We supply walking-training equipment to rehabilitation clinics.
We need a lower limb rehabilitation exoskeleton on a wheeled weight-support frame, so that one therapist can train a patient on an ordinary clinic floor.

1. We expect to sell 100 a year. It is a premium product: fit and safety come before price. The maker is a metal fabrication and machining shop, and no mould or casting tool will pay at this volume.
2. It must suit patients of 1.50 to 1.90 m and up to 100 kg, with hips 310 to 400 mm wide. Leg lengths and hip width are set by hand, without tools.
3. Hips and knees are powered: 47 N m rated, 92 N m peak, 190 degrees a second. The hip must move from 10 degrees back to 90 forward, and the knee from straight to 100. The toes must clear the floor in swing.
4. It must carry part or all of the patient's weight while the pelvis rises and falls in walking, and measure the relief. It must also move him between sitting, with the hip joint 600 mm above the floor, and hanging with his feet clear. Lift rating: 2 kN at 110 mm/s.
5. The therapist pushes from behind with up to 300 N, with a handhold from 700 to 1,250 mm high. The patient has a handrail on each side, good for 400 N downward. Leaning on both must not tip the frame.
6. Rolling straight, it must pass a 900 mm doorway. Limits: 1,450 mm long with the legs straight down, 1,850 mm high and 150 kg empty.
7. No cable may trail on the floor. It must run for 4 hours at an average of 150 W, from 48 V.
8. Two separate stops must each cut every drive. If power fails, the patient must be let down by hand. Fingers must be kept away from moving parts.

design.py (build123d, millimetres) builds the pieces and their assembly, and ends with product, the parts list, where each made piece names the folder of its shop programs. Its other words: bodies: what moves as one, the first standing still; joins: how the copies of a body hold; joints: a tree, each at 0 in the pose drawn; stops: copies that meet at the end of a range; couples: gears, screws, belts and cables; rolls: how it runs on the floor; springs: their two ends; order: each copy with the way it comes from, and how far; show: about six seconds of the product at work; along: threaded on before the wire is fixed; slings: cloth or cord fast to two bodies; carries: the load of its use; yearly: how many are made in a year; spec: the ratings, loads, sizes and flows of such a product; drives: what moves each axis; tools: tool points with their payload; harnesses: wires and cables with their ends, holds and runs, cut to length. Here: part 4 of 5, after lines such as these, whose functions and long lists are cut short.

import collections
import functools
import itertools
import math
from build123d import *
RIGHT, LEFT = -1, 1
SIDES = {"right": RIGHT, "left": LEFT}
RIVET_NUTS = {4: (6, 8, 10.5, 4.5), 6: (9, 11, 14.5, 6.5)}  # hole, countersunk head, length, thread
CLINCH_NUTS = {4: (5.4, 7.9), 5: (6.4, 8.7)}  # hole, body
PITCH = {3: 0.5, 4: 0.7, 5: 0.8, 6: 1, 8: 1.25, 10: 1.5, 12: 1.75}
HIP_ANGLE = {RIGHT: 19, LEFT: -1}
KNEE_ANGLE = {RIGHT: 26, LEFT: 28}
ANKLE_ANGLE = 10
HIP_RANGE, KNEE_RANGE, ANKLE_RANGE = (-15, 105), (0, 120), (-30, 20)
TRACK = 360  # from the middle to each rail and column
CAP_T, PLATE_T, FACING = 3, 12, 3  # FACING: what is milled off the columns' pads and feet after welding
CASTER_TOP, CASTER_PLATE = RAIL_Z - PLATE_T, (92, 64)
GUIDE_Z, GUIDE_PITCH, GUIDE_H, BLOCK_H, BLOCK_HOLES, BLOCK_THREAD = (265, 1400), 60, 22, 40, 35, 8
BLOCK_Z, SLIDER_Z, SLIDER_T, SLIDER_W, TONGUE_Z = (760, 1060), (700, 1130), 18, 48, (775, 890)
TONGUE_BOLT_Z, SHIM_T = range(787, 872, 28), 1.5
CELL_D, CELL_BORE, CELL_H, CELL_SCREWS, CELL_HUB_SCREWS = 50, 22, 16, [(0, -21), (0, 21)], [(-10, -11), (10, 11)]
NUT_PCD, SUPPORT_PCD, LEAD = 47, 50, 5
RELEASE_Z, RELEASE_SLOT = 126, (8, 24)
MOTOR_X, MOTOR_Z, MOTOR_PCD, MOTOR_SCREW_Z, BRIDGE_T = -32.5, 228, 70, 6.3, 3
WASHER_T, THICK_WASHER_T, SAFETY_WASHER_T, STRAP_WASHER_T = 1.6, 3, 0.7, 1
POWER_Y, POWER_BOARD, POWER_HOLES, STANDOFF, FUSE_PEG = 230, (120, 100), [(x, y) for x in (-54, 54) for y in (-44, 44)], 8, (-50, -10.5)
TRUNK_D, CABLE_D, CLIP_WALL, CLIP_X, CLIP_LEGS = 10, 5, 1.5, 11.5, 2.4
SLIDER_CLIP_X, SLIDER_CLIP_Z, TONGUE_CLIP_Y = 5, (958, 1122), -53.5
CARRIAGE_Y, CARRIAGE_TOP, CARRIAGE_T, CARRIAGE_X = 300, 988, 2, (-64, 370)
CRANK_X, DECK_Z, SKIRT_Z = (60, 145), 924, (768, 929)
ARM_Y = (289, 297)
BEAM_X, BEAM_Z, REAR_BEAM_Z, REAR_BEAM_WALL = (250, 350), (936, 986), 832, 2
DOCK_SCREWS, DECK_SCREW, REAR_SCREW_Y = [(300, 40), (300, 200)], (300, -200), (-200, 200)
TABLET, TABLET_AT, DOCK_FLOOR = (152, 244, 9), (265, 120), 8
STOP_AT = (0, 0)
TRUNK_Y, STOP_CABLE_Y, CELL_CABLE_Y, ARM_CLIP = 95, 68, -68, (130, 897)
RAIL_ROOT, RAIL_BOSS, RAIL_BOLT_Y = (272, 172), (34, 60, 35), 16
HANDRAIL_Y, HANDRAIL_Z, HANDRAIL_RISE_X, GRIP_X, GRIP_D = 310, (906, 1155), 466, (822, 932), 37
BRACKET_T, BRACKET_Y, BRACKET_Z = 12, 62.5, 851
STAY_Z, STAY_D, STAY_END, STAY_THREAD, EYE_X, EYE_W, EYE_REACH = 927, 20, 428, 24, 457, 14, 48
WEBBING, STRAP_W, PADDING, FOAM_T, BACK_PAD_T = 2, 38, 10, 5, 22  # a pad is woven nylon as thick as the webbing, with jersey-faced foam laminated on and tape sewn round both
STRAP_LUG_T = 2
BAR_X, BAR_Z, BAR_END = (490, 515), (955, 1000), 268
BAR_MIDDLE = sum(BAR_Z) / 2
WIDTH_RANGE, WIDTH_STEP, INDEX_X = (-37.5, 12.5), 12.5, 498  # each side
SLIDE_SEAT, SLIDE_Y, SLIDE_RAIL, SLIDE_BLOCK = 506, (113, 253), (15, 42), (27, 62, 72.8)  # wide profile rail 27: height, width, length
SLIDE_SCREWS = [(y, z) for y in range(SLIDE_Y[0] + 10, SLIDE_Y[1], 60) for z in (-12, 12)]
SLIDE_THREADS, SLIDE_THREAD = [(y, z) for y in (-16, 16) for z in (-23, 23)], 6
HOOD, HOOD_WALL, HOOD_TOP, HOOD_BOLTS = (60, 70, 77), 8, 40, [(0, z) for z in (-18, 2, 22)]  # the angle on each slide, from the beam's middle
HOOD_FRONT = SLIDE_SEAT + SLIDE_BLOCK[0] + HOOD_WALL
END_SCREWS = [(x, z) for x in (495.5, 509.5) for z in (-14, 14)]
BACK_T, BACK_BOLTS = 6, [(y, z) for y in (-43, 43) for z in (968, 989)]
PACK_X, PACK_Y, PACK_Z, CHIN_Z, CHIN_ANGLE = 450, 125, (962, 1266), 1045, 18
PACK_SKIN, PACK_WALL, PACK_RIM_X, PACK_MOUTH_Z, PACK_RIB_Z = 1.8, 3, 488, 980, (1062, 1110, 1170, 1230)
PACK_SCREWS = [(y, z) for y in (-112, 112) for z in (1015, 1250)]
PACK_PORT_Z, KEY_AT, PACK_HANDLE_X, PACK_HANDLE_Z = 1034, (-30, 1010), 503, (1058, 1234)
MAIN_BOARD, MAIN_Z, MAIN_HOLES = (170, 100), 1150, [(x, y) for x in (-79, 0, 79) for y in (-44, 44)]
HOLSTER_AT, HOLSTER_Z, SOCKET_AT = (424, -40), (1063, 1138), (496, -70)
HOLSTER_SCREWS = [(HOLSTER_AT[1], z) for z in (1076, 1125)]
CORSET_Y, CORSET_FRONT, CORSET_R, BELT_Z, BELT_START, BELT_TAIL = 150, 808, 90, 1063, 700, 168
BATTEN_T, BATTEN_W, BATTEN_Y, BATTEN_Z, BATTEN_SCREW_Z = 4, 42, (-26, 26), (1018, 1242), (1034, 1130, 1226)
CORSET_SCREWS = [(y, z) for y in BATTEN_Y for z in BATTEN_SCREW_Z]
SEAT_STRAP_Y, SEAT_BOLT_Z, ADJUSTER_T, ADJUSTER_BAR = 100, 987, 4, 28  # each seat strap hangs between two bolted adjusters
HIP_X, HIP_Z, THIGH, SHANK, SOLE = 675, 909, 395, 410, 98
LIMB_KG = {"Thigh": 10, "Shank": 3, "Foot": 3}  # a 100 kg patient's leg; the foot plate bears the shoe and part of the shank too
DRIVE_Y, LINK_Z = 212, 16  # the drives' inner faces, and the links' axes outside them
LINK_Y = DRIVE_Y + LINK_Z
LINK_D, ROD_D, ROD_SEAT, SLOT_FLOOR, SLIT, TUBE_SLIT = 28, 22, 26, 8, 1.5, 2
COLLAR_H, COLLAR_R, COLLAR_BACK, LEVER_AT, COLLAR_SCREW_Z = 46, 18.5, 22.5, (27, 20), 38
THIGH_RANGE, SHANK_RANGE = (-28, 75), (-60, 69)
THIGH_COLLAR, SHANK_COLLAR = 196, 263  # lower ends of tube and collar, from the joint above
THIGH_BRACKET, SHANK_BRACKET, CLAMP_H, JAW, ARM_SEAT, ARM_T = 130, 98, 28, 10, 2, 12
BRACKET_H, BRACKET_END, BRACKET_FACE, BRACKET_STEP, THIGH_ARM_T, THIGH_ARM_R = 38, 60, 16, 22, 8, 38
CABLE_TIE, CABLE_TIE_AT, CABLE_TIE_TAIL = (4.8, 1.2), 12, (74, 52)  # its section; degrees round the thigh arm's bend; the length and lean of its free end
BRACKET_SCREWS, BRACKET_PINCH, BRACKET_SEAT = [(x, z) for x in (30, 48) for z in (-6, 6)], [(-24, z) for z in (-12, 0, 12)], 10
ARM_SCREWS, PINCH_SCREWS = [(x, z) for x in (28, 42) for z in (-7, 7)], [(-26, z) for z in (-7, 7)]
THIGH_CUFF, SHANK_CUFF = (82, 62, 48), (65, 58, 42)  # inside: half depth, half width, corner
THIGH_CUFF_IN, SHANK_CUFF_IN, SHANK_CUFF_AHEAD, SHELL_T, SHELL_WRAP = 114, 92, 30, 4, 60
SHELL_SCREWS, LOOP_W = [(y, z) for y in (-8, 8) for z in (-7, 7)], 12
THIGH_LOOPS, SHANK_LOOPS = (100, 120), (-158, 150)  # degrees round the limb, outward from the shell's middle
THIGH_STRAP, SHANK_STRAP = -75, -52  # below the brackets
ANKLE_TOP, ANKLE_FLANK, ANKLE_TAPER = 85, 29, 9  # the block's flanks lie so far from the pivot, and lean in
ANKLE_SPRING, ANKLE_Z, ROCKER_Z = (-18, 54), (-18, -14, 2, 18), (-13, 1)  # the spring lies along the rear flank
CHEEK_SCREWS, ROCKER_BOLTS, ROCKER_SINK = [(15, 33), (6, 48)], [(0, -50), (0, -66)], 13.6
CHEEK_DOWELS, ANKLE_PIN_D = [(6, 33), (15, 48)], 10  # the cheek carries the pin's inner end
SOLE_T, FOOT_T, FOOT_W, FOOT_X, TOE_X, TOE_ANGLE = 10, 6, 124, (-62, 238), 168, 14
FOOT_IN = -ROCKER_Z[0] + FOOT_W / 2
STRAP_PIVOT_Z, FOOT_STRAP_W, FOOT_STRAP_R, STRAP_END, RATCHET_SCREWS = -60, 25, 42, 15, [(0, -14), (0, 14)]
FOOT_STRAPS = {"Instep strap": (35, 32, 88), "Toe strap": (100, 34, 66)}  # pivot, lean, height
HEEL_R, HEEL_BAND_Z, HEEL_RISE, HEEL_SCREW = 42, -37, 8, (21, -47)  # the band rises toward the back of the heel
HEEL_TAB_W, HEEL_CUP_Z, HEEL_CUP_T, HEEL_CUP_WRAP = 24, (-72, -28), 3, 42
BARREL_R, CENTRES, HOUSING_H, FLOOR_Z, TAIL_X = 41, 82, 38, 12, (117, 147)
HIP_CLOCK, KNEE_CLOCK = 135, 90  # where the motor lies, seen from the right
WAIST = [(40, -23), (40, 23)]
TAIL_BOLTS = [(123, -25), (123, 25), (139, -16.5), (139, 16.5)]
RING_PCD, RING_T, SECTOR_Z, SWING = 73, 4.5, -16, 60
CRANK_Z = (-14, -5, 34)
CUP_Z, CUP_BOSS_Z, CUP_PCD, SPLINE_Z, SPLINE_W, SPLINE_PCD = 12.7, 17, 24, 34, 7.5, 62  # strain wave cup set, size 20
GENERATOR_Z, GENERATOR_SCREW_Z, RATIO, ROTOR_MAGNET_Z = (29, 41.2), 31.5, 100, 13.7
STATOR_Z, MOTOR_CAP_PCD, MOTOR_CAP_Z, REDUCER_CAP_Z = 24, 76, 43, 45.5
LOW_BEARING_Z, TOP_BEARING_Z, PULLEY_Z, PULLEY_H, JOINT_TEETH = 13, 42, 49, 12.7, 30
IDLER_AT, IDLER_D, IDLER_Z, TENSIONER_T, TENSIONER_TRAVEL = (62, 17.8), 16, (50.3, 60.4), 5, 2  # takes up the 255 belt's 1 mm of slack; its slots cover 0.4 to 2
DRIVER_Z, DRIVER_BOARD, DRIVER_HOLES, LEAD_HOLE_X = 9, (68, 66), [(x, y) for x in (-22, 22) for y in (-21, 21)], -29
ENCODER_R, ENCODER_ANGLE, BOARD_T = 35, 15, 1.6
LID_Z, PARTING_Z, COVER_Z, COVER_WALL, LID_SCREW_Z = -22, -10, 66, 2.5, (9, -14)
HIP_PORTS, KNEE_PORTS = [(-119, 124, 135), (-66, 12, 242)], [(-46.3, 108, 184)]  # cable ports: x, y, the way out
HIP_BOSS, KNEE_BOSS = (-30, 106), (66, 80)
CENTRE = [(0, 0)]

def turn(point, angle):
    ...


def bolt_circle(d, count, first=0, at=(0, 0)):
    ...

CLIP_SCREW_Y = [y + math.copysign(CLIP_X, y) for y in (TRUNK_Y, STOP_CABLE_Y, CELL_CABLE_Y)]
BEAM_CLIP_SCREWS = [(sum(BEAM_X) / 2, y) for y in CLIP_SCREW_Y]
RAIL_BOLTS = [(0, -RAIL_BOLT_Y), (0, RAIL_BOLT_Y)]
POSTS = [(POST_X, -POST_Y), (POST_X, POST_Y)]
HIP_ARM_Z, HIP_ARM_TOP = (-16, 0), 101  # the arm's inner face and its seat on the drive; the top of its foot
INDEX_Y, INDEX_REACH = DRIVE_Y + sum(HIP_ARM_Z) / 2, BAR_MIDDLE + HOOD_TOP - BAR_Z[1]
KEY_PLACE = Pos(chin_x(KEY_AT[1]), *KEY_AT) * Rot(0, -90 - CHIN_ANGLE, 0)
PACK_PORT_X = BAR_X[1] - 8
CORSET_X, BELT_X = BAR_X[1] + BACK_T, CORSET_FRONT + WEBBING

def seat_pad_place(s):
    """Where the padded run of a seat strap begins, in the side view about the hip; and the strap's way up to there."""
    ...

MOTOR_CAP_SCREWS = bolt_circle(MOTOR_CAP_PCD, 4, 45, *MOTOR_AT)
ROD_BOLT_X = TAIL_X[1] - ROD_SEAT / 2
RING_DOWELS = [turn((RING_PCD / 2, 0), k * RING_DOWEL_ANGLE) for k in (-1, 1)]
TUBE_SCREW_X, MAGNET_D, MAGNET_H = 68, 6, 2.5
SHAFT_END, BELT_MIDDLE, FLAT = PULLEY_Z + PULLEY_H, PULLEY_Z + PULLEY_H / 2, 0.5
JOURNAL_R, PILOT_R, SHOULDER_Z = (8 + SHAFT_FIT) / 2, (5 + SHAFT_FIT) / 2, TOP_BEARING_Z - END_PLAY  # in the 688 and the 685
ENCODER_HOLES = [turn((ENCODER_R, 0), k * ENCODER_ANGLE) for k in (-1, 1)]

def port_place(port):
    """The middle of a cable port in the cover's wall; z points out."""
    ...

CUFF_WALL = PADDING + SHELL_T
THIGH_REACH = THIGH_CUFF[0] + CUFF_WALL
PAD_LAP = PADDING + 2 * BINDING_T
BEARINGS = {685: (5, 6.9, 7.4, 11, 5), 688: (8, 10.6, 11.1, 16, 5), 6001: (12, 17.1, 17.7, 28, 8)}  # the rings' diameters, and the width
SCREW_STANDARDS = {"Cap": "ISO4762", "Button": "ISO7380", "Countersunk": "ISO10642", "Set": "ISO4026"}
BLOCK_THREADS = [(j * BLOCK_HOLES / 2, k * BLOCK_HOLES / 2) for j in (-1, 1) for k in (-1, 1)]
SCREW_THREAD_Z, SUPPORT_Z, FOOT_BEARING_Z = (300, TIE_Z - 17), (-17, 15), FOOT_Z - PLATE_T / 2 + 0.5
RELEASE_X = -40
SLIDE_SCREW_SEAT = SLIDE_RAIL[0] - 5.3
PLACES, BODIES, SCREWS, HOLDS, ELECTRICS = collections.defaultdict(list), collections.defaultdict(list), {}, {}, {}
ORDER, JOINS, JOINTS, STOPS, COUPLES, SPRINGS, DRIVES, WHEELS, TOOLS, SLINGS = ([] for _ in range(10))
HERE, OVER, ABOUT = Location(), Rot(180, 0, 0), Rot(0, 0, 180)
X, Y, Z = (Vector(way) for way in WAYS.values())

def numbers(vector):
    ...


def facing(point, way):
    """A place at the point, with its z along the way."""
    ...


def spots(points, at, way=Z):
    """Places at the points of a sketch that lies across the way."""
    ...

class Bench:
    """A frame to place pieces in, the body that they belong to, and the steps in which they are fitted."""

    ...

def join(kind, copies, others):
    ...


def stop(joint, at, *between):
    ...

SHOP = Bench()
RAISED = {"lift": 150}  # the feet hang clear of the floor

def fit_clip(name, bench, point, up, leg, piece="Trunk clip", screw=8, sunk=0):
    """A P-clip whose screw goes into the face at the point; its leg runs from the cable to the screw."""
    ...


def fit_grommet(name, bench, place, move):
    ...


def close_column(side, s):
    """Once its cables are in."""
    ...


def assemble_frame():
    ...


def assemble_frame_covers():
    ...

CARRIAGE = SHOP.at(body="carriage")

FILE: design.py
def assemble_carriage():
    bench = CARRIAGE.aside("carriage")
    arm = bench.put("Carriage arm", Pos(0, -ARM_Y[1]))
    beam = bench.put("Carriage beam", HERE, Y * 20, weld=arm)
    rear = bench.put("Carriage rear beam", Pos(CARRIAGE_X[0] + CARRIAGE_T, 0, REAR_BEAM_Z), Y * 20, weld=arm)
    bench.put("Carriage arm", Pos(0, ARM_Y[0]), Y * 20, weld=[beam, rear])
    bench.put("Handrail pad", [Pos(RAIL_ROOT[0], s * RAIL_ROOT[1], BEAM_Z[0] - PLATE_T) for s in SIDES.values()], Z * -20, weld=beam)
    bench.put("Pelvis bracket", HERE, X * 20, weld=beam)
    bench.rivet_nuts(4, beam, [*DOCK_SCREWS, DECK_SCREW], BEAM_Z[1])
    bench.rivet_nuts(4, beam, BEAM_CLIP_SCREWS, BEAM_Z[0], -Z)
    bench.rivet_nuts(4, rear, [(y, REAR_BEAM_Z) for y in REAR_SCREW_Y], CARRIAGE_X[0] + CARRIAGE_T, -X)
    CARRIAGE.fit(bench, X * 220)
    for s in SIDES.values():
        CARRIAGE.put("Carriage shim", Pos(0, s * (ARM_Y[1] + SHIM_T / 2)), Z * 130)
        CARRIAGE.screws("Cap", 10, 30, [(0, z) for z in TONGUE_BOLT_Z], s * ARM_Y[0], Y * -s)
    CARRIAGE.put("Pelvis post", spots(POSTS, BRACKET_Z + BRACKET_T), Z * 20)
    CARRIAGE.put("Saddle", HERE, Z * 20)
    CARRIAGE.put("Pelvis beam", HERE, X * 40)
    CARRIAGE.screws("Cap", 10, 130, POSTS, BRACKET_Z, -Z)
    bench = CARRIAGE.aside("pelvis stay")
    bench.put("Rod end", Pos(EYE_X, 0, STAY_Z))
    bench.put("Rod end nut", facing((STAY_END, 0, STAY_Z), X), X * -30)
    bench.put("Pelvis stay", facing((STAY_END, 0, STAY_Z), -X), X * -30)
    CARRIAGE.fit(bench, Y * -80)
    CARRIAGE.screws("Cap", 10, 30, [(0, STAY_Z)], BEAM_X[1], -X)
    CARRIAGE.screws("Cap", 10, 30, [(EYE_X, 0)], STAY_Z - EYE_W / 2, -Z)
    CARRIAGE.put("Back plate", HERE, X * 20)
    CARRIAGE.screws("Countersunk", 8, 45, BACK_BOLTS, CORSET_X, X)
    posts, board_x = [(y, MAIN_Z + z) for y, z in MAIN_HOLES], BAR_X[1] - STANDOFF
    CARRIAGE.put("Hexagon standoff", spots(posts, BAR_X[1], -X), X * -20)
    CARRIAGE.put("Main board", Location(Plane((board_x, 0, MAIN_Z), x_dir=-Y, z_dir=-X)), X * -20)
    CARRIAGE.screws("Button", 3, 6, posts, board_x - BOARD_T, -X)
    for (side, s), piece in zip(SIDES.items(), ("Cable clip", "Trunk clip")):
        fit_clip(f"{side} tongue", CARRIAGE, (-s * SLIDER_CLIP_X, s * (TRACK + TONGUE_CLIP_Y), TONGUE_Z[1]), Z, X * -s, piece)
        fit_clip(f"{side} arm", CARRIAGE, (ARM_CLIP[0], s * ARM_Y[0], ARM_CLIP[1]), Y * -s, Z, piece)
    for name, y, piece in zip(("trunk", "stop", "cell"), CLIP_SCREW_Y, ("Trunk clip", "Cable clip", "Cable clip")):
        leg = Y * math.copysign(1, y)
        fit_clip(f"beam {name}", CARRIAGE, (sum(BEAM_X) / 2, y, BEAM_Z[0]), -Z, leg, piece, screw=16)
        fit_clip(f"pelvis {name}", CARRIAGE, (BAR_X[0], y, BAR_MIDDLE), -X, leg, piece)


def assemble_deck():
    bench = CARRIAGE.aside("carriage cover")
    cover = bench.put("Carriage cover")
    for s in SIDES.values():
        bench.put("Carriage cheek", Pos(0, s * (CARRIAGE_Y - CARRIAGE_T / 2)), Y * s * 10, weld=cover)
    panel = bench.at(Pos(*STOP_AT, DECK_Z))
    panel.put("Stop button", HERE, Z * 25)
    panel.put("Stop button nut", Pos(0, 0, -CARRIAGE_T - 3), Z * -20)
    panel.put("Stop button contacts", HERE, Z * -20)
    CARRIAGE.fit(bench, Z * 230)
    CARRIAGE.screws("Button", 4, 12, [DECK_SCREW], CARRIAGE_TOP)
    CARRIAGE.screws("Button", 4, 12, [(y, REAR_BEAM_Z) for y in REAR_SCREW_Y], CARRIAGE_X[0], -X)
    dock = CARRIAGE.put("Tablet dock", Pos(*TABLET_AT, CARRIAGE_TOP), Z * 20)
    CARRIAGE.screws("Button", 4, 16, DOCK_SCREWS, CARRIAGE_TOP + 2)
    CARRIAGE.put("Tablet", Pos(*TABLET_AT, CARRIAGE_TOP + DOCK_FLOOR), Z * 20, rests=dock)

    for side, s in SIDES.items():
        bench, root = CARRIAGE.aside(f"{side} handrail"), Pos(RAIL_ROOT[0], s * RAIL_ROOT[1], BEAM_Z[0] - PLATE_T - RAIL_BOSS[2])
        rail = bench.put(f"{side.title()} handrail")
        bench.put("Handrail boss", root, Y * -s * 20, weld=rail)
        bench.put("Grip", facing((GRIP_X[0], s * HANDRAIL_Y, HANDRAIL_Z[1]), X), X * 110, glue=rail)
        CARRIAGE.fit(bench, Y * s * 180)
        CARRIAGE.at(root).screws("Cap", 10, 45, RAIL_BOLTS, 0, -Z)


def assemble_pack():
    bench = CARRIAGE.aside("pack")
    shell = bench.put("Pack shell")
    bench.put("Insert M4", spots(PACK_SCREWS, BAR_X[1], X), X * 15, press=shell)
    group = bench.aside("holster")
    holster = group.put("Holster")
    group.put("Insert M3", spots(HOLSTER_SCREWS, PACK_X, X), X * 15, press=holster)
    bench.fit(group, X * -20)
    bench.screws("Button", 3, 6, HOLSTER_SCREWS, PACK_X + PACK_SKIN, X)
    for side, s in SIDES.items():
        bench.put("Pack handle", Pos(PACK_HANDLE_X, s * PACK_Y) * (HERE if s == LEFT else ABOUT), Y * s * 20)
        bench.screws("Button", 5, 10, [(PACK_HANDLE_X, z) for z in PACK_HANDLE_Z], s * (PACK_Y - PACK_WALL), Y * -s)
        fit_grommet(f"{side} pack port", bench, facing((PACK_PORT_X, s * (PACK_Y - PACK_WALL / 2), PACK_PORT_Z), Y), X * 20)
    key, socket = bench.at(KEY_PLACE), bench.at(Pos(*SOCKET_AT, PACK_Z[1]))
    for panel, piece, nut, wall in ((key, "Key switch", "Key switch nut", PACK_SKIN), (socket, "Switch socket", "Socket nut", PACK_WALL)):
        panel.put(piece, HERE, Z * 25)
        panel.put(nut, Pos(0, 0, -wall - 3), Z * -20)
    CARRIAGE.fit(bench, X * -60, Z * 320)
    CARRIAGE.screws("Countersunk", 4, 12, PACK_SCREWS, CORSET_X, X)
    switch = CARRIAGE.step([*(CARRIAGE.place(f"Hand stop {part}", Pos(*HOLSTER_AT, HOLSTER_Z[1])) for part in ("switch", "button")), CARRIAGE.place("Coiled lead")], Z * 300)
    join("rests", switch[0], holster)


def bound_pad(bench, piece, move):
    """Foam is laminated to the cloth, and tape is sewn round both. Gives the cloth."""
    cloth = bench.put(f"{piece} cloth")
    bench.put(piece, HERE, move, glue=cloth)
    bench.put(f"{piece} binding", HERE, "wound", sew=cloth)
    return cloth


def assemble_corset():
    bench, waist = CARRIAGE.aside("corset"), Pos(0, 0, BELT_Z)
    corset = bench.put("Corset")
    patches = [bench.put("Corset patch", waist * flip, Y * s * 20, sew=corset) for flip, s in ((HERE, RIGHT), (OVER, LEFT))]
    buckle = bench.put("Sling buckle", waist * Pos(BELT_X, 0), X * 20)
    for piece, flip, patch in zip(("Waist belt", "Short waist belt"), (HERE, OVER), patches):
        bench.put(piece, waist * flip, "threaded", sew=patch, tie=buckle)
    lining = bench.put("Corset lining", HERE, Z * 300, glue=corset)  # laminated
    bench.put("Corset binding", HERE, "wound", sew=corset)
    CARRIAGE.fit(bench, X * 10, Z * 500)
    CARRIAGE.put("Corset batten", [Pos(CORSET_X + WEBBING, y) for y in BATTEN_Y], X * 20)
    CARRIAGE.screws("Button", 5, 12, CORSET_SCREWS, CORSET_X + WEBBING + BATTEN_T, X)
    bench = CARRIAGE.aside("back pad")
    join("glue", bound_pad(bench.at(Pos(CORSET_X + WEBBING + PADDING, 0)), "Back pad", X * 20), lining)  # it covers the battens' screws, and holds by self-adhesive hook and loop tape
    CARRIAGE.fit(bench, X * 20)

def assemble_seat_strap(side, s):
    back = CARRIAGE.at(Pos(CORSET_X, s * SEAT_STRAP_Y, SEAT_BOLT_Z) * Rot(-90, 0, 0))
    thigh = SHOP.at(leg_frames(s)[1] * Pos(-THIGH_REACH - THIGH_ARM_T, s * (SEAT_STRAP_Y - LINK_Y), -THIGH_BRACKET) * ABOUT * Rot(90, 0, 0), f"{side} thigh")
    adjusters = []
    for bench, length in ((back, 10), (thigh, 12)):
        adjusters.append(bench.put("Strap adjuster", HERE, X * 15))
        bench.put("Safety washer", spots(CENTRE, ADJUSTER_T, X), X * 10)
        bench.screws("Button", 6, length, CENTRE, ADJUSTER_T + SAFETY_WASHER_T, X)
    bench = SHOP.at(Pos(HIP_X, s * SEAT_STRAP_Y, HIP_Z) * Rot(90, 0, 0), thigh.body)  # the padded run follows the thigh
    group = bench.at(seat_pad_place(s)[0]).aside(f"{side} seat pad")
    cloth = bound_pad(group, "Seat pad", Y * -20)
    bench.fit(group, X * 20)
    strap = bench.put(f"{side.title()} seat strap", HERE, "threaded", tie=adjusters, sew=cloth)
    SLINGS.append([strap, back.body, thigh.body])


def assemble_drive(bench, joint, output, crank_angle, ring_angle, way, limits):
    """The drive of one hip or knee; the bench's body carries it, and it turns the body `output`."""
    fixed, shaft, rotor, motor = bench.body, f"{joint} input", f"{joint} rotor", bench.at(Pos(CENTRES, 0))
    crank_bench, ring_bench = bench.at(Rot(0, 0, crank_angle), output), bench.at(Rot(0, 0, ring_angle))
    housing = bench.put("Drive housing")
    bench.step([bench.place("Output bearing outer ring"), bench.place("Output bearing inner ring", HERE, output)], Z * -20)
    group = ring_bench.aside(f"{joint} stop ring")
    ring = group.put("Stop ring")
    group.put("Dowel pin", spots(RING_DOWELS, 0, -Z), Z * 15, press=ring)
    group.put("Output seal", HERE, Z * 10, press=ring)
    bench.fit(group, Z * -20)
    ring_bench.screws("Button", 3, 10, bolt_circle(RING_PCD, 6), 2 - RING_T, -Z)
    crank_bench.put("Output hub", HERE, Z * 50)
    crank = crank_bench.put("Output crank", HERE, Z * -55)
    crank_bench.put("Encoder magnet", Pos(0, 0, CRANK_Z[0] + 1), Z * -10, glue=crank)
    cup = crank_bench.put("Flexspline", HERE, Z * 40)
    crank_bench.screws("Cap", 5, 25, bolt_circle(CUP_PCD, 8), CUP_BOSS_Z)
    bench.put("Circular spline", HERE, Z * 20)
    group = bench.aside(shaft, shaft)
    input_shaft = group.put("Input shaft")
    generator = group.put("Wave generator", HERE, Z * -40)
    group.screws("Set", 3, 6, [(0, GENERATOR_SCREW_Z)], 10, X)
    group.bearing(685, Pos(0, 0, CUP_BOSS_Z - 5), Z * -10, input_shaft, output)
    group.bearing(688, Pos(0, 0, SHOULDER_Z), Z * 25, input_shaft, fixed)
    bench.fit(group, Z * 40)
    bench.put("Reducer cap", HERE, Z * 30)
    bench.screws("Cap", 3, 20, bolt_circle(SPLINE_PCD, 12), REDUCER_CAP_Z)

    stator, windings, _ = motor.step([motor.place("Motor stator", Pos(0, 0, STATOR_Z)), motor.place("Motor windings", Pos(0, 0, STATOR_Z) * OVER),
                                      motor.place("Motor windings", Pos(0, 0, STATOR_Z + 10))], Z * 30)
    join("glue", stator, housing)
    group = motor.at(ABOUT).aside(rotor, rotor)
    rotor_shaft = group.put("Rotor shaft")
    magnets = group.put("Motor rotor", Pos(0, 0, STATOR_Z - 2), Z * 45, glue=rotor_shaft)
    group.put("Encoder magnet", Pos(0, 0, ROTOR_MAGNET_Z - MAGNET_H), Z * -10, glue=rotor_shaft)
    group.bearing(688, Pos(0, 0, LOW_BEARING_Z), Z * -10, rotor_shaft, fixed)
    group.bearing(688, Pos(0, 0, SHOULDER_Z), Z * 25, rotor_shaft, fixed)
    motor.fit(group, Z * 40)
    motor.put("Motor cap", HERE, Z * 30)
    bench.screws("Cap", 3, 10, MOTOR_CAP_SCREWS[2:], MOTOR_CAP_Z)
    bench.put("Belt tensioner", Pos(0, 0, MOTOR_CAP_Z), Z * 25)
    bench.screws("Button", 3, 16, MOTOR_CAP_SCREWS[:2], MOTOR_CAP_Z + TENSIONER_T)

    pulleys = []
    for end, piece in ((motor.at(ABOUT, rotor), "Joint pulley"), (bench.at(HERE, shaft), "Input pulley")):
        pulleys.append(end.put(piece, Pos(0, 0, PULLEY_Z), Z * 20))
        end.screws("Set", 4, 8, [(0, BELT_MIDDLE)], 12 - FLAT, X)
    belt = bench.put("Joint belt", Pos(0, 0, BELT_MIDDLE), "threaded")
    idler, roller = bench.at(Pos(*IDLER_AT)), f"{joint} idler"
    idler.step([idler.place("Idler hub"), idler.place("Idler roller", HERE, roller)], Z * 20)
    idler.screws("Button", 4, 16, CENTRE, IDLER_Z[1])
    idler.joint(roller, "hinge", fixed, roller, way, (0, 0, BELT_MIDDLE))
    driver = motor.put("Driver board", Pos(0, 0, DRIVER_Z) * OVER, Z * -30)
    motor.screws("Button", 3, 10, DRIVER_HOLES, DRIVER_Z - BOARD_T, -Z)
    encoder = bench.put("Encoder board", Pos(0, 0, SECTOR_Z - 1), Z * -15)
    last = bench.screws("Button", 3, 6, ENCODER_HOLES, SECTOR_Z - 1, -Z)[0]
    ELECTRICS[joint] = {"bench": bench, "driver": driver, "encoder": encoder, "windings": windings, "last": last}

    bench.joint(joint, "hinge", fixed, output, way, (0, 0, 5), range=limits, after=RAISED)
    bench.joint(shaft, "hinge", fixed, shaft, way, (0, 0, TOP_BEARING_Z))
    motor.joint(rotor, "hinge", fixed, rotor, way, (0, 0, TOP_BEARING_Z))
    for limit in limits:
        stop(joint, limit, crank, ring)
    COUPLES.append({"follows": shaft, "drive": joint, "ratio": -RATIO, "between": [generator, cup], "unit": True})
    COUPLES.append({"follows": rotor, "drive": shaft, "between": pulleys, "belt": belt})
    # This motor and gearing give 51 N m at 7.2 A, and the peak at 13 A
    DRIVES.append({"joint": joint, "by": [stator, magnets], "rated": 47, "peak": 92, "speed": 190, "brake": False})
    return crank


def side_view(s, z=0):
    """From a link's frame to the side frame of its joint: z outward, y up on the right and down on the left."""
    return Rot(-s * 90, 0, 0) * Pos(0, 0, z)


def leg_frames(s):
    """Hip, thigh, thigh at the knee, shank, shank at the ankle, foot: each on the links' plane, with z along the link."""
    hip = Pos(HIP_X, s * LINK_Y, HIP_Z)
    thigh = hip * Rot(0, -HIP_ANGLE[s], 0)
    knee = thigh * Pos(0, 0, -THIGH)
    shank = knee * Rot(0, KNEE_ANGLE[s], 0)
    ankle = shank * Pos(0, 0, -SHANK)
    return hip, thigh, knee, shank, ankle, ankle * Rot(0, -ANKLE_ANGLE, 0)


def assemble_link(link, side, s, limb, crank):
    """The tube of a thigh or shank with its clamps; gives the bench of the clamp at its end, and the tube."""
    thigh = limb == "Thigh"
    collar, bracket = (THIGH_COLLAR, THIGH_BRACKET) if thigh else (SHANK_COLLAR, SHANK_BRACKET)
    tube = link.put(f"{limb} tube", Pos(0, 0, -collar), Z * -40, glue=crank)
    link.screws("Set", 6, 16, [(0, -TUBE_SCREW_X)], -s * (LINK_Z - CRANK_Z[0]), Y * -s)
    clamp = link.at(Location(Plane((0, 0, -bracket), x_dir=-X if thigh else X, z_dir=Z * (-s if thigh else s))))
    if thigh:
        link.put("Thigh bracket", link.frame.inverse() * clamp.frame, Z * -190, clamp=tube)
        clamp.screws("Cap", 5, 20, BRACKET_PINCH, JAW, Y)
        arm = clamp.put("Thigh cuff arm", HERE, X * 45)
        clamp.screws("Cap", 5, 16, BRACKET_SCREWS, BRACKET_SEAT, Y, sunk=BRACKET_FACE - BRACKET_SEAT)
        inner = ARM_SEAT - THIGH_ARM_T
        bend = clamp.at(Pos(THIGH_REACH - THIGH_ARM_R, inner - THIGH_ARM_R) * Rot(0, 0, -CABLE_TIE_AT) * Pos(0, THIGH_ARM_R + THIGH_ARM_T / 2) * (HERE if s == RIGHT else OVER))
        HOLDS[f"{side} thigh"] = {"by": bend.put("Cable tie", HERE, "tied", tie=arm), "at": bend.point(0, 0, -(BRACKET_H + CABLE_D) / 2), "along": bend.way(-X)}
    else:
        link.put("Cuff clamp", link.frame.inverse() * clamp.frame * Pos(0, 0, -CLAMP_H / 2), Z * -190, clamp=tube)
        clamp.screws("Cap", 5, 20, PINCH_SCREWS, JAW, Y)
        clamp.put("Shank cuff arm", HERE, X * 30)
        clamp.screws("Cap", 5, 25, ARM_SCREWS, ARM_SEAT + ARM_T, Y)
    end = link.at(Pos(0, 0, -collar) * ABOUT)
    end.put(f"{side.title()} tube clamp", HERE, Z * -55, clamp=tube)
    end.screws("Cap", 5, 20, [(LEVER_AT[0], COLLAR_SCREW_Z)], -s * JAW, Y * -s)
    return end, tube


def lock_link(end, tube, side, s, limb, lower, rod, limits, lever_angle):
    guide = end.screws("Button", 5, 14, [(0, LEVER_AT[1])], -COLLAR_BACK, -X)[0]
    x, z = turn((-1, 0), -lever_angle)
    end.put("Clamping lever", Location(Plane((LEVER_AT[0], -s * JAW, LEVER_AT[1]), x_dir=(x, 0, z), z_dir=Y * -s)), Y * -s * 25)
    joint = f"{side} {limb} length"
    end.joint(joint, "slide", end.body, lower, -Z, range=list(limits), holds_by=[tube, rod], after=RAISED)
    for limit in limits:
        stop(joint, limit, rod, guide)


def assemble_cuff(link, side, s, limb):
    if limb == "Thigh":
        (x, y, r), strap_z, bench = THIGH_CUFF, THIGH_STRAP, link.at(Pos(0, -s * THIGH_CUFF_IN, -THIGH_BRACKET) * ABOUT)
        piece, closure, loops, lap = "Thigh strap", ABOUT * Pos(x + PADDING, 0, strap_z), [-s * a for a in THIGH_LOOPS], PAD_LAP * (s == LEFT)
    else:
        (x, y, r), strap_z, bench = SHANK_CUFF, SHANK_STRAP, link.at(Pos(SHANK_CUFF_AHEAD, -s * SHANK_CUFF_IN, -SHANK_BRACKET))
        piece, closure, loops, lap = f"{side.title()} shank strap", Rot(0, 0, -s * 90) * Pos(y + CUFF_WALL, 0, strap_z), [s * a for a in SHANK_LOOPS], 0
    shell = bench.put(f"{limb} shell", HERE, X * -10)
    bench.screws("Countersunk", 5, 10 if limb == "Thigh" else 12, SHELL_SCREWS, x + PADDING, -X)
    group = bench.aside(f"{side} {limb.lower()} pad")
    pad = bound_pad(group, f"{limb} pad", Z * 200)
    for angle in loops:
        group.at(Pos(lap + r - x, math.copysign(y - r, angle), strap_z) * Rot(0, 0, angle)).put("Strap loop", Pos(r + PADDING, 0), X * 10, sew=pad)
    bench.fit(group, X * -100)
    buckle = bench.at(closure).put("Buckle", HERE, X * 15)
    bench.put(piece, Pos(0, 0, strap_z), "threaded", sew=pad, tie=buckle)
    bench.put("Strap lug", Pos(x + CUFF_WALL + WEBBING + STRAP_LUG_T / 2, 0, strap_z) * Rot(0, 0, 90), X * 10)
    bench.screws("Button", 5, 8, [(0, strap_z)], x + CUFF_WALL + WEBBING + STRAP_LUG_T, X)
    TOOLS.append({"on": shell, "at": bench.point(0, 0, strap_z), "payload_kg": LIMB_KG[limb]})


def cover_screws(s, clock, boss):
    return [(x, -s * y) for x, y in (turn(p, clock) for p in WAIST)], [(boss[0], -s * boss[1])]


def fit_joint_cover(bench, side, s, joint, waist, boss):
    group = bench.aside(f"{side} {joint} cover")
    cover = group.put(f"{side.title()} {joint} cover")
    group.put("Insert M3", spots(waist, HOUSING_H, -Z) + spots(boss, PARTING_Z, -Z), Z * -60, press=cover)
    for name, (x, y, way) in zip(("inlet", "outlet"), HIP_PORTS if joint == "hip" else KNEE_PORTS):
        fit_grommet(f"{side} {joint} {name}", group, port_place((x, -s * y, -s * way)), Z * -20)
    bench.fit(group, Z * 90)


def fit_joint_lid(bench, side, s, joint, waist, boss):
    bench.put(f"{side.title()} {joint} lid", HERE, Z * -40)
    bench.screws("Cap", 3, 35, waist, LID_SCREW_Z[0], -Z, sunk=LID_SCREW_Z[0] - LID_Z)
    bench.screws("Cap", 3, 10, boss, LID_SCREW_Z[1], -Z, sunk=LID_SCREW_Z[1] - LID_Z)


def assemble_foot_straps(shoe, side):
    heel, back = shoe.aside(f"{side} heel band"), FOOT_X[0] - HEEL_CUP_T
    pad = heel.put("Heel pad", HERE, X * 20, sew=heel.put("Heel strap"))
    heel.put("Heel pad binding", HERE, "wound", sew=pad)
    shoe.fit(heel, Z * 30)
    for k in (-1, 1):
        shoe.put("Sleeve nut", spots([HEEL_SCREW], k * (FOOT_W / 2 - FOOT_T - WEBBING), Y * -k), Y * -k * 12)
        shoe.screws("Button", 4, 6, [HEEL_SCREW], k * FOOT_W / 2, Y * k)
    shoe.put("Heel cup", HERE, X * -20)
    shoe.put("Strap lug", Pos(back - STRAP_LUG_T / 2, 0, STRAP_PIVOT_Z) * Rot(0, 0, 90), X * -10)
    shoe.screws("Button", 5, 10, [(0, STRAP_PIVOT_Z)], back - STRAP_LUG_T, -X)
    for piece, (x, lean, height) in FOOT_STRAPS.items():
        pivot = shoe.at(Pos(x, 0, STRAP_PIVOT_Z) * Rot(0, lean, 0))
        strap = pivot.aside(f"{side} {piece.lower()}")
        strap.put(piece.replace("strap", "ratchet"), Pos(0, 0, height + WEBBING))
        halves = strap.put(piece, [HERE, ABOUT], Z * -10)
        strap.put("Strap washer", spots(RATCHET_SCREWS, height, -Z), Z * -10)
        strap.screws("Button", 4, 8, RATCHET_SCREWS, height - STRAP_WASHER_T, -Z)
        strap.put(piece.replace("strap", "pad"), Pos(0, 0, height), Z * -10, sew=halves[0])
        pivot.fit(strap, Z * 40)
        for k in (-1, 1):
            pivot.put("Strap lug", Pos(0, k * (FOOT_W / 2 + WEBBING + STRAP_LUG_T / 2)), Y * k * 10)
            pivot.screws("Button", 5, 10, CENTRE, k * (FOOT_W / 2 + WEBBING + STRAP_LUG_T), Y * k)


def assemble_leg(side, s):
    names = [f"{side} {name}" for name in ("hip arm", "thigh", "lower thigh", "shank", "lower shank", "foot")]
    hip, thigh, knee, shank, ankle, foot = (SHOP.at(frame, body) for frame, body in zip(leg_frames(s), names))
    hip_side, knee_side = (bench.at(side_view(s, -LINK_Z)) for bench in (hip, knee))

    beam, slide = CARRIAGE.at(Pos(0, 0, BAR_MIDDLE) * (HERE if s == LEFT else OVER)), SHOP.at(Pos(0, s * INDEX_Y, BAR_MIDDLE), hip.body)
    beam.put("Hip slide rail", Pos(SLIDE_SEAT, 0), X * 30)
    beam.screws("Cap", 4, 20, SLIDE_SCREWS, SLIDE_SEAT + SLIDE_SCREW_SEAT, X, sunk=6)
    slide.put("Hip slide block", Pos(SLIDE_SEAT, 0), Y * s * 110)
    group = slide.aside(hip.body)
    hood = group.put("Slide hood")
    Bench(hip_side.frame, hip.body, group.steps).put(f"{side.title()} hip arm", HERE, X * 20)
    group.screws("Countersunk", 6, 20, HOOD_BOLTS, HOOD_FRONT - HOOD_WALL, -X)
    slide.fit(group, Z * 80)
    slide.put("Safety washer", spots(SLIDE_THREADS, HOOD_FRONT, X), X * 10)
    slide.screws("Cap", 6, 14, SLIDE_THREADS, HOOD_FRONT + SAFETY_WASHER_T, X)
    plate = beam.put("Beam end plate", HERE, Y * 20)
    beam.screws("Button", 4, 10, END_SCREWS, BAR_END + CAP_T, Y)
    index, plunger, width = slide.at(Pos(INDEX_X, 0, HOOD_TOP)), f"{side} plunger", f"{side} hip width"
    pin = index.step([index.place("Index plunger body"), index.place("Index plunger pin", HERE, plunger)], Z * 30)[1]
    slide.joint(width, "slide", "carriage", hip.body, Y * s, (SLIDE_SEAT + 10, 0, 0), range=list(WIDTH_RANGE), holds_by=[pin, "Pelvis beam-1"], after={plunger: 5})
    index.joint(plunger, "slide", hip.body, plunger, Z, range=[0, 5])
    stop(width, WIDTH_RANGE[0], hood, "Back plate-1")
    stop(width, WIDTH_RANGE[1], hood, plate)

    drive = hip_side.at(Rot(0, 0, -s * HIP_CLOCK)).aside(f"{side} hip drive")
    crank = assemble_drive(drive, f"{side} hip", thigh.body, -s * (HIP_ANGLE[s] - 90 - HIP_CLOCK), 0, Z * -s, [a - HIP_ANGLE[s] for a in HIP_RANGE])
    hip_side.fit(drive, Z * 40)
    SHOP.at(drive.frame, hip.body).screws("Cap", 6, 20, TAIL_BOLTS, HIP_ARM_Z[0] + 6.5, -Z, sunk=7)
    end = assemble_link(thigh, side, s, "Thigh", crank)

    drive = knee_side.at(Rot(0, 0, -s * KNEE_CLOCK)).aside(f"{side} knee drive")
    knee_crank = assemble_drive(drive, f"{side} knee", shank.body, s * (KNEE_ANGLE[s] + 90 + KNEE_CLOCK), s * SWING, Z * s, [a - KNEE_ANGLE[s] for a in KNEE_RANGE])
    rod = Bench(knee.frame, knee.body, drive.steps).put("Thigh rod", Pos(0, 0, TAIL_X[1] - ROD_SEAT), Z * 40)
    drive.screws("Cap", 6, 30, [(ROD_BOLT_X, 0)], HOUSING_H)
    knee.fit(drive, Z * -135)
    lock_link(*end, side, s, "thigh", knee.body, rod, THIGH_RANGE, 0)
    end = assemble_link(shank, side, s, "Shank", knee_crank)

    group = ankle.aside(f"{side} foot")
    bench, (inner, cheek, _, _), (spring_x, spring_l) = group.at(side_view(s)), ANKLE_Z, ANKLE_SPRING
    block = bench.put(f"{side.title()} ankle block")
    bench.put("Dowel pin", spots([(x, -s * y) for x, y in CHEEK_DOWELS], cheek, -Z), Z * -15, press=block)
    rod = group.put("Shank rod", Pos(0, 0, ANKLE_TOP - ROD_SEAT), Z * 40)
    bench.screws("Button", 6, 25, [(0, -s * (ANKLE_TOP - ROD_SEAT / 2))], inner, -Z)
    middle, flat = sum(ROCKER_Z) / 2, HERE if s == RIGHT else OVER
    swing = Bench(foot.frame * side_view(s), foot.body, [], f"{side} rocker")
    rocker = swing.put("Ankle rocker", Pos(0, 0, middle) * flat)
    swing.put("Ankle bush", Pos(0, 0, ROCKER_Z[1]), Z * 10, press=rocker)
    swing.put("Ankle bush", Pos(0, 0, ROCKER_Z[0]) * OVER, Z * -10, press=rocker)
    seat = Bench(ankle.frame * Rot(0, ANKLE_TAPER, 0) * Pos(spring_x, s * middle), foot.body, swing.steps)
    seat.screws("Button", 4, 6, CENTRE, 0)
    spring = seat.put("Ankle spring", HERE, Z * 10, ankle.body)
    group.fit(swing, Y * -s * 25)
    SPRINGS.append({"copy": spring, "from": [foot.body, seat.point(0, 0, 0)], "to": [ankle.body, seat.point(0, 0, spring_l)]})
    bench.put("Ankle cheek", Pos(0, 0, (inner + cheek) / 2) * flat, Z * -10)
    bench.screws("Button", 4, 10, [(x, -s * y) for x, y in CHEEK_SCREWS], inner, -Z)
    bench.put("Ankle pin", Pos(0, 0, inner) * OVER, Z * -35)
    shoe = Bench(foot.frame * Pos(0, -s * FOOT_IN), foot.body, group.steps)
    plate = shoe.put("Foot plate", HERE, Y * -s * 20)
    shoe.screws("Countersunk", 6, 20, ROCKER_BOLTS, s * (FOOT_W / 2 - FOOT_T), Y * -s)
    shoe.put("Sole", HERE, Z * -20, glue=plate)
    assemble_foot_straps(shoe, side)
    ankle.fit(group, Z * -155)
    lock_link(*end, side, s, "shank", ankle.body, rod, SHANK_RANGE, 160)
    limits = [a - ANKLE_ANGLE for a in ANKLE_RANGE]
    ankle.joint(f"{side} ankle", "hinge", ankle.body, foot.body, -Y, (0, s * middle, 0), range=limits, after=RAISED)
    for limit in limits:
        stop(f"{side} ankle", limit, rocker, block)
    TOOLS.append({"on": plate, "at": shoe.point(0, 0, SOLE_T + FOOT_T - SOLE), "payload_kg": LIMB_KG["Foot"]})


def assemble_leg_covers(side, s):
    names = [f"{side} {name}" for name in ("hip arm", "thigh", "lower thigh", "shank")]
    hip, thigh, knee, shank = (SHOP.at(frame, body) for frame, body in zip(leg_frames(s), names))
    for fit in (fit_joint_cover, fit_joint_lid):  # the leg is wired between the two
        fit(hip.at(side_view(s, -LINK_Z)), side, s, "hip", *cover_screws(s, HIP_CLOCK, HIP_BOSS))
        fit(knee.at(side_view(s, -LINK_Z)), side, s, "knee", *cover_screws(s, KNEE_CLOCK, KNEE_BOSS))
    assemble_cuff(thigh, side, s, "Thigh")
    assemble_cuff(shank, side, s, "Shank")


assemble_frame()
assemble_carriage()
for upright in SIDES.items():
    close_column(*upright)
for leg in SIDES.items():
    assemble_leg(*leg)
for leg in SIDES.items():
    assemble_leg_covers(*leg)
assemble_deck()
assemble_pack()
assemble_corset()
for leg in SIDES.items():
    assemble_seat_strap(*leg)
assemble_frame_covers()


# ---------------------------------------------------------------- Parts list

STEEL, STAINLESS = "mild steel S235", "stainless steel 303"
AL_SHEET, AL, AL_STRONG = "aluminium 5052-H32", "aluminium 6061-T6", "aluminium 7075-T6"
WHITE, GREY, BLACK, SILVER, ZINC = "#f1f2f0 paint", "#c9cbcd paint", "#17181a paint", "aluminium", "zinc steel"
ANODISED, FABRIC = "#17181a anodised", "black fabric"
WHITE_PLASTIC, BLACK_PLASTIC, TYRE = "#f1f2f0 plastic", "#151516 plastic", "#3b3d42 plastic"

MADE = {
    (STEEL, WHITE): ["Base rail", "Rail cap", "Caster plate", "Cross member", "Column pad",
                     "Carriage arm", "Carriage rear beam", "Handrail pad", "Handrail boss", "Handle plug"],
    ("structural steel S355", WHITE): ["Carriage beam", "Pelvis bracket", "Right handrail", "Left handrail", "Push handle"],
    (STEEL, ZINC): ["Motor bridge", "Belt tensioner"],
    (AL_SHEET, WHITE): ["Front lower cover", "Rear lower cover", "Lower end plate", "Top cover", "Front rim", "Rear rim", "Inner panel", "Carriage cover", "Carriage cheek"],
    (AL_SHEET, GREY): ["Outer panel"],
    (AL_SHEET, SILVER): ["Tray", "Battery tray", "Corset batten"],
    (AL_SHEET, ANODISED): ["Beam end plate", "Foot plate"],
    (AL, WHITE): ["Pelvis post"],
    (AL, SILVER): ["Spine", "Column foot", "Column head", "Chain guide", "Spine boss", "Buffer post", "Cross tie", "Rim joiner", "Nut block", "Float spacer", "Reducer cap", "Motor cap"],
    (AL, ANODISED): ["Saddle", "Pelvis beam", "Slide hood", "Back plate", "Right tube clamp", "Left tube clamp", "Thigh bracket", "Cuff clamp", "Ankle cheek", "Thigh shell", "Shank shell"],
    (AL_STRONG, SILVER): ["Slider", "Spring lug", "Spring plate", "Drive housing", "Output hub"],
    (AL_STRONG, ANODISED): ["Right hip arm", "Left hip arm", "Stop ring", "Output crank", "Thigh tube", "Shank tube", "Thigh rod", "Shank rod",
                         "Right ankle block", "Left ankle block", "Ankle rocker", "Thigh cuff arm", "Shank cuff arm"],
    (STAINLESS, "stainless steel"): ["Float pin", "Pelvis stay", "Input shaft", "Rotor shaft"],
    ("stainless steel 304", "stainless steel"): ["Carriage shim", "Strap lug"],
    ("spring steel", ZINC): ["Float spring", "Ankle spring"],
    ("acetal (POM)", WHITE_PLASTIC): ["Float sleeve"],
    ("PA12", WHITE): ["Pack shell", "Holster", *[f"{side.title()} {joint} {half}" for side in SIDES for joint in ("hip", "knee") for half in ("cover", "lid")]],
    ("PA12", "#efe6c8 paint"): ["Grip"],
    ("PA12", BLACK): ["Tablet dock"],
    ("fabric", FABRIC): ["Corset", "Corset patch", "Back pad cloth", "Waist belt", "Short waist belt", "Right seat strap", "Left seat strap", "Seat pad cloth",
                         "Thigh pad cloth", "Shank pad cloth", "Thigh strap", "Right shank strap", "Left shank strap", "Strap loop", "Heel strap", *FOOT_STRAPS],
    ("foam", FABRIC): ["Corset lining", "Back pad", "Seat pad", "Thigh pad", "Shank pad", "Heel pad", "Instep pad", "Toe pad"],
    ("ABS", BLACK_PLASTIC): ["Heel cup"],
    ("rubber", "black rubber"): ["Sole"],
    ("FR4", "green board"): ["Driver board", "Encoder board", "Main board", "Power board"],
}


def thread(male, d, start, end, pitch=None):
    return {"male": male, "d": d, "pitch": pitch or PITCH[d], "from": list(start), "to": list(end)}


def stud(d, low, high, pitch=None):
    return [thread(True, d, (0, 0, low), (0, 0, high), pitch)]


def tapped(d, low, high, pitch=None):
    return [thread(False, d, (0, 0, low), (0, 0, high), pitch)]


def rivet_nut_thread(d):
    length, threaded = RIVET_NUTS[d][2:]
    return tapped(d, threaded - length, -length)


def unit(name, **parts):
    """A bought unit; each part is (material, finish, grams), and its threads if it has any."""
    return {piece.replace("_", " "): {"bought": name, "material": material, "finish": finish, "grams": grams, **({"threads": threads[0]} if threads else {})}
            for piece, (material, finish, grams, *threads) in parts.items()}


CASTER_STEM = stud(12, CASTER_TOP, CASTER_TOP + 20)
RATCHET_THREADS = [thread(False, 4, (*p, 0), (*p, 7)) for p in RATCHET_SCREWS]  # brass inserts
BINDINGS = {"Corset": (30, 2420), "Back pad": (40, 840), "Seat pad": (40, 440), "Thigh pad": (30, 1380), "Shank pad": (30, 1170), "Heel pad": (25, 530)}  # width and cut length
BOUGHT = {
    **unit("fixed caster 125, top plate with four holes, 125 kg", Front_caster_fork=("steel", "#1d4a4c paint", 430),
           Front_caster_hub=("PA6", "#d9d9d6 plastic", 170), Front_caster_tyre=("TPU", TYRE, 170)),
    **unit("twin-wheel swivel caster 125 with brake, M12 stem, 125 kg", Rear_caster_stem=("steel", "chrome", 190, CASTER_STEM), Rear_caster_body=("PA6", WHITE_PLASTIC, 260),
           Rear_caster_pedal=("PA6", "#55595e plastic", 25), Rear_caster_hubs=("PA6", WHITE_PLASTIC, 230), Rear_caster_tyre=("TPU", TYRE, 85)),
    **unit("profile rail 25, 1135 long, with two carriages, 26.5 kN", Guide_rail=("steel", "steel", 3645),
           Guide_block=("steel", "steel", 510, [thread(False, 6, (BLOCK_H, y, z), (BLOCK_H - BLOCK_THREAD, y, z)) for y, z in BLOCK_THREADS])),
    **unit("ball screw and nut 20 x 5, thread 1270 long, ends machined, 15.2 kN", Ball_screw=("steel", "steel", 3050, stud(15, SCREW_THREAD_Z[1] + 32, SCREW_THREAD_Z[1] + 42, 1) + stud(20, *SCREW_THREAD_Z, LEAD)),
           Ball_nut=("steel", "steel", 330, tapped(20, -10, 41, LEAD))),
    **unit("fixed bearing unit FK15 with two angular contact bearings", Screw_support=("steel", "blackened steel", 290), Screw_support_bearings=("steel", "steel", 85)),
    **unit("precision lock nut M15x1", Lock_nut=("steel", "blackened steel", 20, tapped(15, 0, 8, 1))),
    **unit("parallel key DIN6885 A 5 x 5 x 32, steel C45", Pulley_key=("steel", "steel", 6)),
    **unit("inductive proximity switch 8 x 8 x 59, PNP, normally closed, with lead", Limit_switch=("zinc", "chrome", 14)),
    **unit("rubber buffer 25 x 30, M6 stud", Rubber_buffer=("rubber", "black rubber", 25, stud(6, 0, -10))),
    **unit("timing pulley HTD 5M, 36 teeth, 15 mm belt, bore 15", Screw_pulley=("aluminium", SILVER, 140, [thread(False, 6, (17.5, 0, 15), (7.5, 0, 15))])),
    **unit("double timing pulley HTD 5M, 18 teeth, bore 14, keyway", Motor_pulley=("steel", "blackened steel", 150, [thread(False, 3, (15, 0, MOTOR_SCREW_Z), (7, 0, MOTOR_SCREW_Z))])),
    **unit("timing belt HTD 5M, 15 wide, endless, 880 long", Lift_belt=("rubber", "black rubber", 50)),
    **unit("servo motor 60 mm, 48 V 400 W, 1.27 N m, 3000 rpm, with multi-turn absolute encoder and spring brake with hand release",
           Lift_motor=("aluminium", BLACK, 1500, [thread(False, 6, (RELEASE_X, 0, RELEASE_Z - MOTOR_Z), (-30, 0, RELEASE_Z - MOTOR_Z))]), Lift_motor_shaft=("steel", "steel", 220)),
    **unit("gear lever handle M6 x 80 with ball knob", Brake_release_lever=("steel", "#c8231c plastic", 22, stud(6, 0, -8))),
    **unit("servo drive 48 V 15 A, CANopen, with brake output, limit inputs and dynamic brake", Lift_servo_drive=("aluminium", BLACK, 330)),
    **unit("lithium-ion battery pack 48 V 15 Ah, 40 A, with protection circuit, thermistor and fuse", Battery=("ABS", BLACK_PLASTIC, 4600)),
    **unit("sintered bronze bush 12 x 16 x 20", Float_bush=("bronze", "bronze", 12)),
    **unit("large washer ISO 7093 M6", Large_washer=("steel", ZINC, 3)),
    **unit("heavy washer DIN 7349 M6", Thick_washer=("steel", ZINC, 4.5)),
    **unit("self-adhesive brush strip 14 x 2", Slot_brush=("PA6", BLACK_PLASTIC, 15)),
    **unit("energy chain, inside 11 x 11, radius 50, with two end brackets that grip the cable", Energy_chain=("PA6", BLACK_PLASTIC, 52), Chain_bracket=("PA6", BLACK_PLASTIC, 2)),
    **unit("P-clip for 10 mm cable", Trunk_clip=("PA6", BLACK_PLASTIC, 1.2)),
    **unit("P-clip for 5 mm cable", Cable_clip=("PA6", BLACK_PLASTIC, 1)),
    "Cable tie": {"bought": "cable tie 4.8 x 200, natural", "material": "PA6", "finish": WHITE_PLASTIC, "grams": 1.4, "flexible": True},
    **unit("rubber strain-relief grommet for a 5.5 mm cable, hole 10, wall 3", Grommet=("rubber", "black rubber", 1)),
    **unit("hexagon standoff M3 x 8, male and female", Hexagon_standoff=("brass", "brass", 2, stud(3, 0, -5) + tapped(3, STANDOFF, 2))),
    **unit("through-hole compression load cell 2 kN, 50 x 22 x 16", Load_cell=("stainless steel", "stainless steel", 160, [thread(False, 4, (*p, 0), (*p, -7)) for p in CELL_SCREWS]
                                                                    + [thread(False, 3, (*p, -CELL_H), (*p, 9 - CELL_H)) for p in CELL_HUB_SCREWS])),
    **unit("rod end M10, male, right-hand, bore 10", Rod_end=("steel", ZINC, 55, [thread(True, 10, (-19, 0, 0), (-EYE_REACH, 0, 0))])),
    **unit("wide profile rail 27, 140 long, with one preloaded carriage, 12.4 kN, 420 N m", Hip_slide_rail=("steel", "steel", 650),
           Hip_slide_block=("steel", "steel", 350, [thread(False, 6, (SLIDE_BLOCK[0], *p), (SLIDE_BLOCK[0] - SLIDE_THREAD, *p)) for p in SLIDE_THREADS])),
    **unit("serrated safety washer M6", Safety_washer=("steel", "blackened steel", 0.3)),
    **unit("large washer ISO 7093 M4", Strap_washer=("steel", ZINC, 0.8)),
    **unit("tablet computer 10 inch, with its own cell", Tablet=("glass", BLACK_PLASTIC, 470)),
    **unit("emergency stop button 22 mm, two NC contacts", Stop_button=("PA6", "#c8231c plastic", 35, stud(22, 0, -13, 1)), Stop_button_contacts=("PA6", BLACK_PLASTIC, 25)),
    **unit("panel nut M22x1", Stop_button_nut=("PA6", BLACK_PLASTIC, 1, tapped(22, 0, 3, 1))),
    **unit("key switch 12 mm, 60 V 1 A", Key_switch=("zinc", "chrome", 16, stud(12, 0, -16, 1))),
    **unit("panel nut M12x1", Key_switch_nut=("brass", "chrome", 2, tapped(12, 0, 3, 1))),
    **unit("panel socket M8, 4 poles", Switch_socket=("brass", "chrome", 6, stud(8, 0, -12, 0.5))),

    **unit("panel nut M8x0.5", Socket_nut=("brass", "chrome", 1, tapped(8, 0, 3, 0.5))),
    **unit("charging socket GX16, 2 poles, 125 V 7 A, touch-proof", Charging_socket=("zinc", "chrome", 12, stud(16, 0, -12, 1))),
    **unit("panel nut M16x1", Charging_socket_nut=("brass", "chrome", 3, tapped(16, 0, 3, 1))),
    **unit("hand-held stop switch, two NC contacts, with coiled lead and M8 plug", Hand_stop_switch=("ABS", WHITE_PLASTIC, 41),
           Hand_stop_button=("ABS", "#e8c21a plastic", 4), Coiled_lead=("TPU", "black rubber", 70)),
    **unit("bow handle 10 x 176, M5", Pack_handle=("aluminium", WHITE, 45, [thread(False, 5, (0, 0, z), (0, 10, z)) for z in PACK_HANDLE_Z])),
    **unit("index plunger M10x1, pin 5, travel 5, sprung", Index_plunger_body=("steel", "blackened steel", 8, stud(10, 0, 0.5 - INDEX_REACH, 1)), Index_plunger_pin=("steel", BLACK_PLASTIC, 10)),
    **unit("side-release buckle 38", Buckle=("acetal (POM)", BLACK_PLASTIC, 20)),
    **unit("metal quick-release harness buckle 38, 9 kN", Sling_buckle=("aluminium", ANODISED, 65)),
    **unit("metal webbing adjuster 38 with bolt plate, 9 kN", Strap_adjuster=("aluminium", ANODISED, 18)),
    **{f"{pad} binding": {"bought": f"woven binding tape {width} wide, {length} long", "material": "fabric", "finish": FABRIC, "grams": round(width * length / 4000)}
       for pad, (width, length) in BINDINGS.items()},
    **unit("flat-head sleeve nut M4 x 7", Sleeve_nut=("steel", "chrome", 1.3, tapped(4, -7, 0))),
    **unit("ratchet buckle 25 with short toothed tongue", Instep_ratchet=("PA6", BLACK_PLASTIC, 20, RATCHET_THREADS)),
    **unit("ratchet buckle 25 with long toothed tongue", Toe_ratchet=("PA6", BLACK_PLASTIC, 23, RATCHET_THREADS)),
    **unit("adjustable clamping lever, flat style, M6 x 20, 60 long", Clamping_lever=("zinc", BLACK, 55, stud(6, 0, -20))),
    **unit("crossed roller bearing 40 x 65 x 10, split outer ring, 10.6 kN", Output_bearing_outer_ring=("steel", "steel", 93), Output_bearing_inner_ring=("steel", "steel", 67)),
    **unit("rotary shaft seal 45 x 55 x 4, NBR", Output_seal=("rubber NBR", "black rubber", 5)),
    **unit("strain wave reducer, high-torque cup component set 20, 100 to 1, 52 N m", Circular_spline=("steel", "steel", 130), Flexspline=("steel", "steel", 56),
           Wave_generator=("steel", "steel", 84, [thread(False, 3, (10.5, 0, GENERATOR_SCREW_Z), (4.5, 0, GENERATOR_SCREW_Z))])),
    **unit("frameless torque motor 70 x 10, bore 40, 48 V 7.2 A, 0.75 N m", Motor_stator=("steel", "steel", 89), Motor_windings=("copper", "copper", 51), Motor_rotor=("steel", "steel", 72)),
    **unit("hubless flanged pulley HTD 3M, 30 teeth, 9 wide, bore 8", Joint_pulley=("aluminium", SILVER, 18, [thread(False, 4, (13, 0, PULLEY_H / 2), (4, 0, PULLEY_H / 2))])),
    **unit("hubless plain pulley HTD 3M, 30 teeth, 9 wide, bore 8", Input_pulley=("aluminium", SILVER, 14, [thread(False, 4, (13, 0, PULLEY_H / 2), (4, 0, PULLEY_H / 2))])),
    **unit("smooth belt idler 16 x 10 on ball bearings, bore 4", Idler_hub=("steel", "steel", 4), Idler_roller=("steel", "steel", 9)),
    **unit("timing belt HTD 3M, 9 wide, endless, 255 long", Joint_belt=("rubber", "black rubber", 6)),
    **unit("shoulder screw ISO 7379 10 x 20, M8", Ankle_pin=("steel", "blackened steel", 28, stud(8, -20, -33))),
    **unit("hardened dowel pin ISO 8734 4 x 12", Dowel_pin=("steel", "steel", 1.2)),
    **unit("flanged composite bush 10 x 12 x 7", Ankle_bush=("bronze", "bronze", 2)),
    **unit("blind rivet nut M4, countersunk head, sheet 1.5-3.5, steel", Rivet_nut_M4=("steel", ZINC, 1.2, rivet_nut_thread(4))),
    **unit("blind rivet nut M6, countersunk head, sheet 1.5-4, steel", Rivet_nut_M6=("steel", ZINC, 3.4, rivet_nut_thread(6))),
    **{f"Clinch nut M{d}": {"bought": f"CLINCH M{d}"} for d in CLINCH_NUTS},
    "Clinch standoff": {"bought": "STANDOFF M3x8"},
    "Rod end nut": {"bought": "ISO4035 M10"},
    "Insert M3": {"bought": "INSERT M3x6"},
    "Insert M4": {"bought": "INSERT M4x8"},
    "Encoder magnet": {"bought": "MAGNET 6x2.5"},
    **{f"Bearing {size} {ring} ring": {"bought": f"BEARING {size}"} for size in BEARINGS for ring in ("inner", "outer")},  # all with two seals
    **{piece: {"bought": f"{SCREW_STANDARDS[kind]} M{d}x{length}"} for piece, (kind, d, length) in SCREWS.items()},
}
BOUGHT["Energy chain"]["flexible"] = True  # its links are stiff, and hinge on each other


# ---------------------------------------------------------------- Wiring
# Rails, all from the 48 V battery behind a 30 A fuse:
#   VLIFT  48 V 5 A (9 A at peak thrust), fused 10 A, behind both stop relays: the lift's servo drive ("Lift supply")
#   VLEFT, VRIGHT  48 V 10 A each, fused 10 A, behind both stop relays: the two joint drivers of one leg ("Trunk", then the hip and knee buses).
#          A joint draws 5 A at rated torque and full speed, and 12 A at peak torque; the fuse bears one of each for a second
#   VLOG   48 V 0.5 A, fused 1 A: through the key switch, the main board and the two stop circuits
#   12 V 1 A and 3.3 V 2 A: from converters on the main board and on each driver board
#   The charger feeds the battery through a 5 A fuse and a diode, which leaves the socket dead ("Charging").
# Each joint motor: its driver's three half bridges ("motor"); its rotor's sensor sits on that board, the joint's on the encoder board ("encoder", SPI).
# Lift motor, brake, encoder and limit switches: the servo drive ("Lift motor", "Lift brake", "Lift encoder", "limit"), on a CAN bus of its own ("Lift bus", "Trunk").
# Load cell: the main board's bridge input; the lift follows it to keep the relief that is set.
# Stop button and hand switch: two NC loops, each of which feeds one relay's coil through a transistor on the main board and the trunk. The controller opens these
# on a stop, a fault or a plugged charger, and closes them only after a reset; its watchdog opens them too. CHECK tells it of a welded relay and of the charger.
# The first loop also precharges the drives and feeds the servo drive's logic and brake output, so a stop or the key lets the brake fall in.

TRUNK_NETS = ["VLEFT", "GND", "VLOG", "COIL1", "LIFT_CANH", "VRIGHT", "GND", "CHECK", "COIL2", "LIFT_CANL"]
TRUNK_WIRES = {"VLEFT": "red", "VRIGHT": "orange", "GND": "black"}  # the other nets are the cores of one cable
HIP_BUS, KNEE_BUS = ["CANH", "GND", "VMOT", "CANL", "GND", "VMOT"], ["VMOT", "GND", "CANH", "CANL"]
HIGH_CURRENT, AWG18_CONTACT = 13, 8.5  # amps of Mini-Fit Plus HCS contacts, and of Micro-Fit contacts for AWG18
COLOURS = ["red", "black", "white", "green", "yellow", "blue", "grey", "brown"]
HARNESSES = []


def socket(board, ref, **more):
    return {"board": board, "ref": ref, **more}


def terminal(copy, by, at, out, row, **more):
    return {"on": copy, "by": by, "at": numbers(at), "out": numbers(out), "row": numbers(row), **more}


def alike(nets, size, amps):
    return [(net, f"{size} {colour}".strip(), amps) for net, colour in zip(nets, COLOURS)]


def harness(name, after, first, second, run, wires, cable=None, tied=False, **middle):
    """One cable or bundle from plug to plug, pin for pin. run: free lengths, the points that they are led by, and the holds between them."""
    pins = [(net, str(pin), size, amps) for pin, (net, size, amps) in enumerate(wires, 1) if net]
    run = ["a", *[numbers(step) if isinstance(step, tuple) else step for step in run], "b"]
    holds = {step: HOLDS[step] for step in run[1:-1] if isinstance(step, str)}
    runs = [run]
    if middle:
        start, end = map(run.index, middle.pop("between"))
        before, beyond = ({"via": part, "cover": "ties"} if tied else part for part in (run[:start + 1], run[end:]))
        runs = [before, {"via": run[start:end + 1], **middle}, beyond]
    singles = [[net, f"a.{pin}", f"b.{pin}", size, amps] for net, pin, size, amps in pins if "AWG" in size]
    conductors = {"wires": singles} if singles else {}
    if cable:
        conductors["cables"] = [{"kind": cable, "from": "a", "to": "b", "cores": [[net, pin, pin, colour, amps] for net, pin, colour, amps in pins if "AWG" not in colour]}]
    HARNESSES.append({"name": name, "after": after, "ends": {"a": first, "b": second}, "holds": holds, "runs": runs, **conductors})
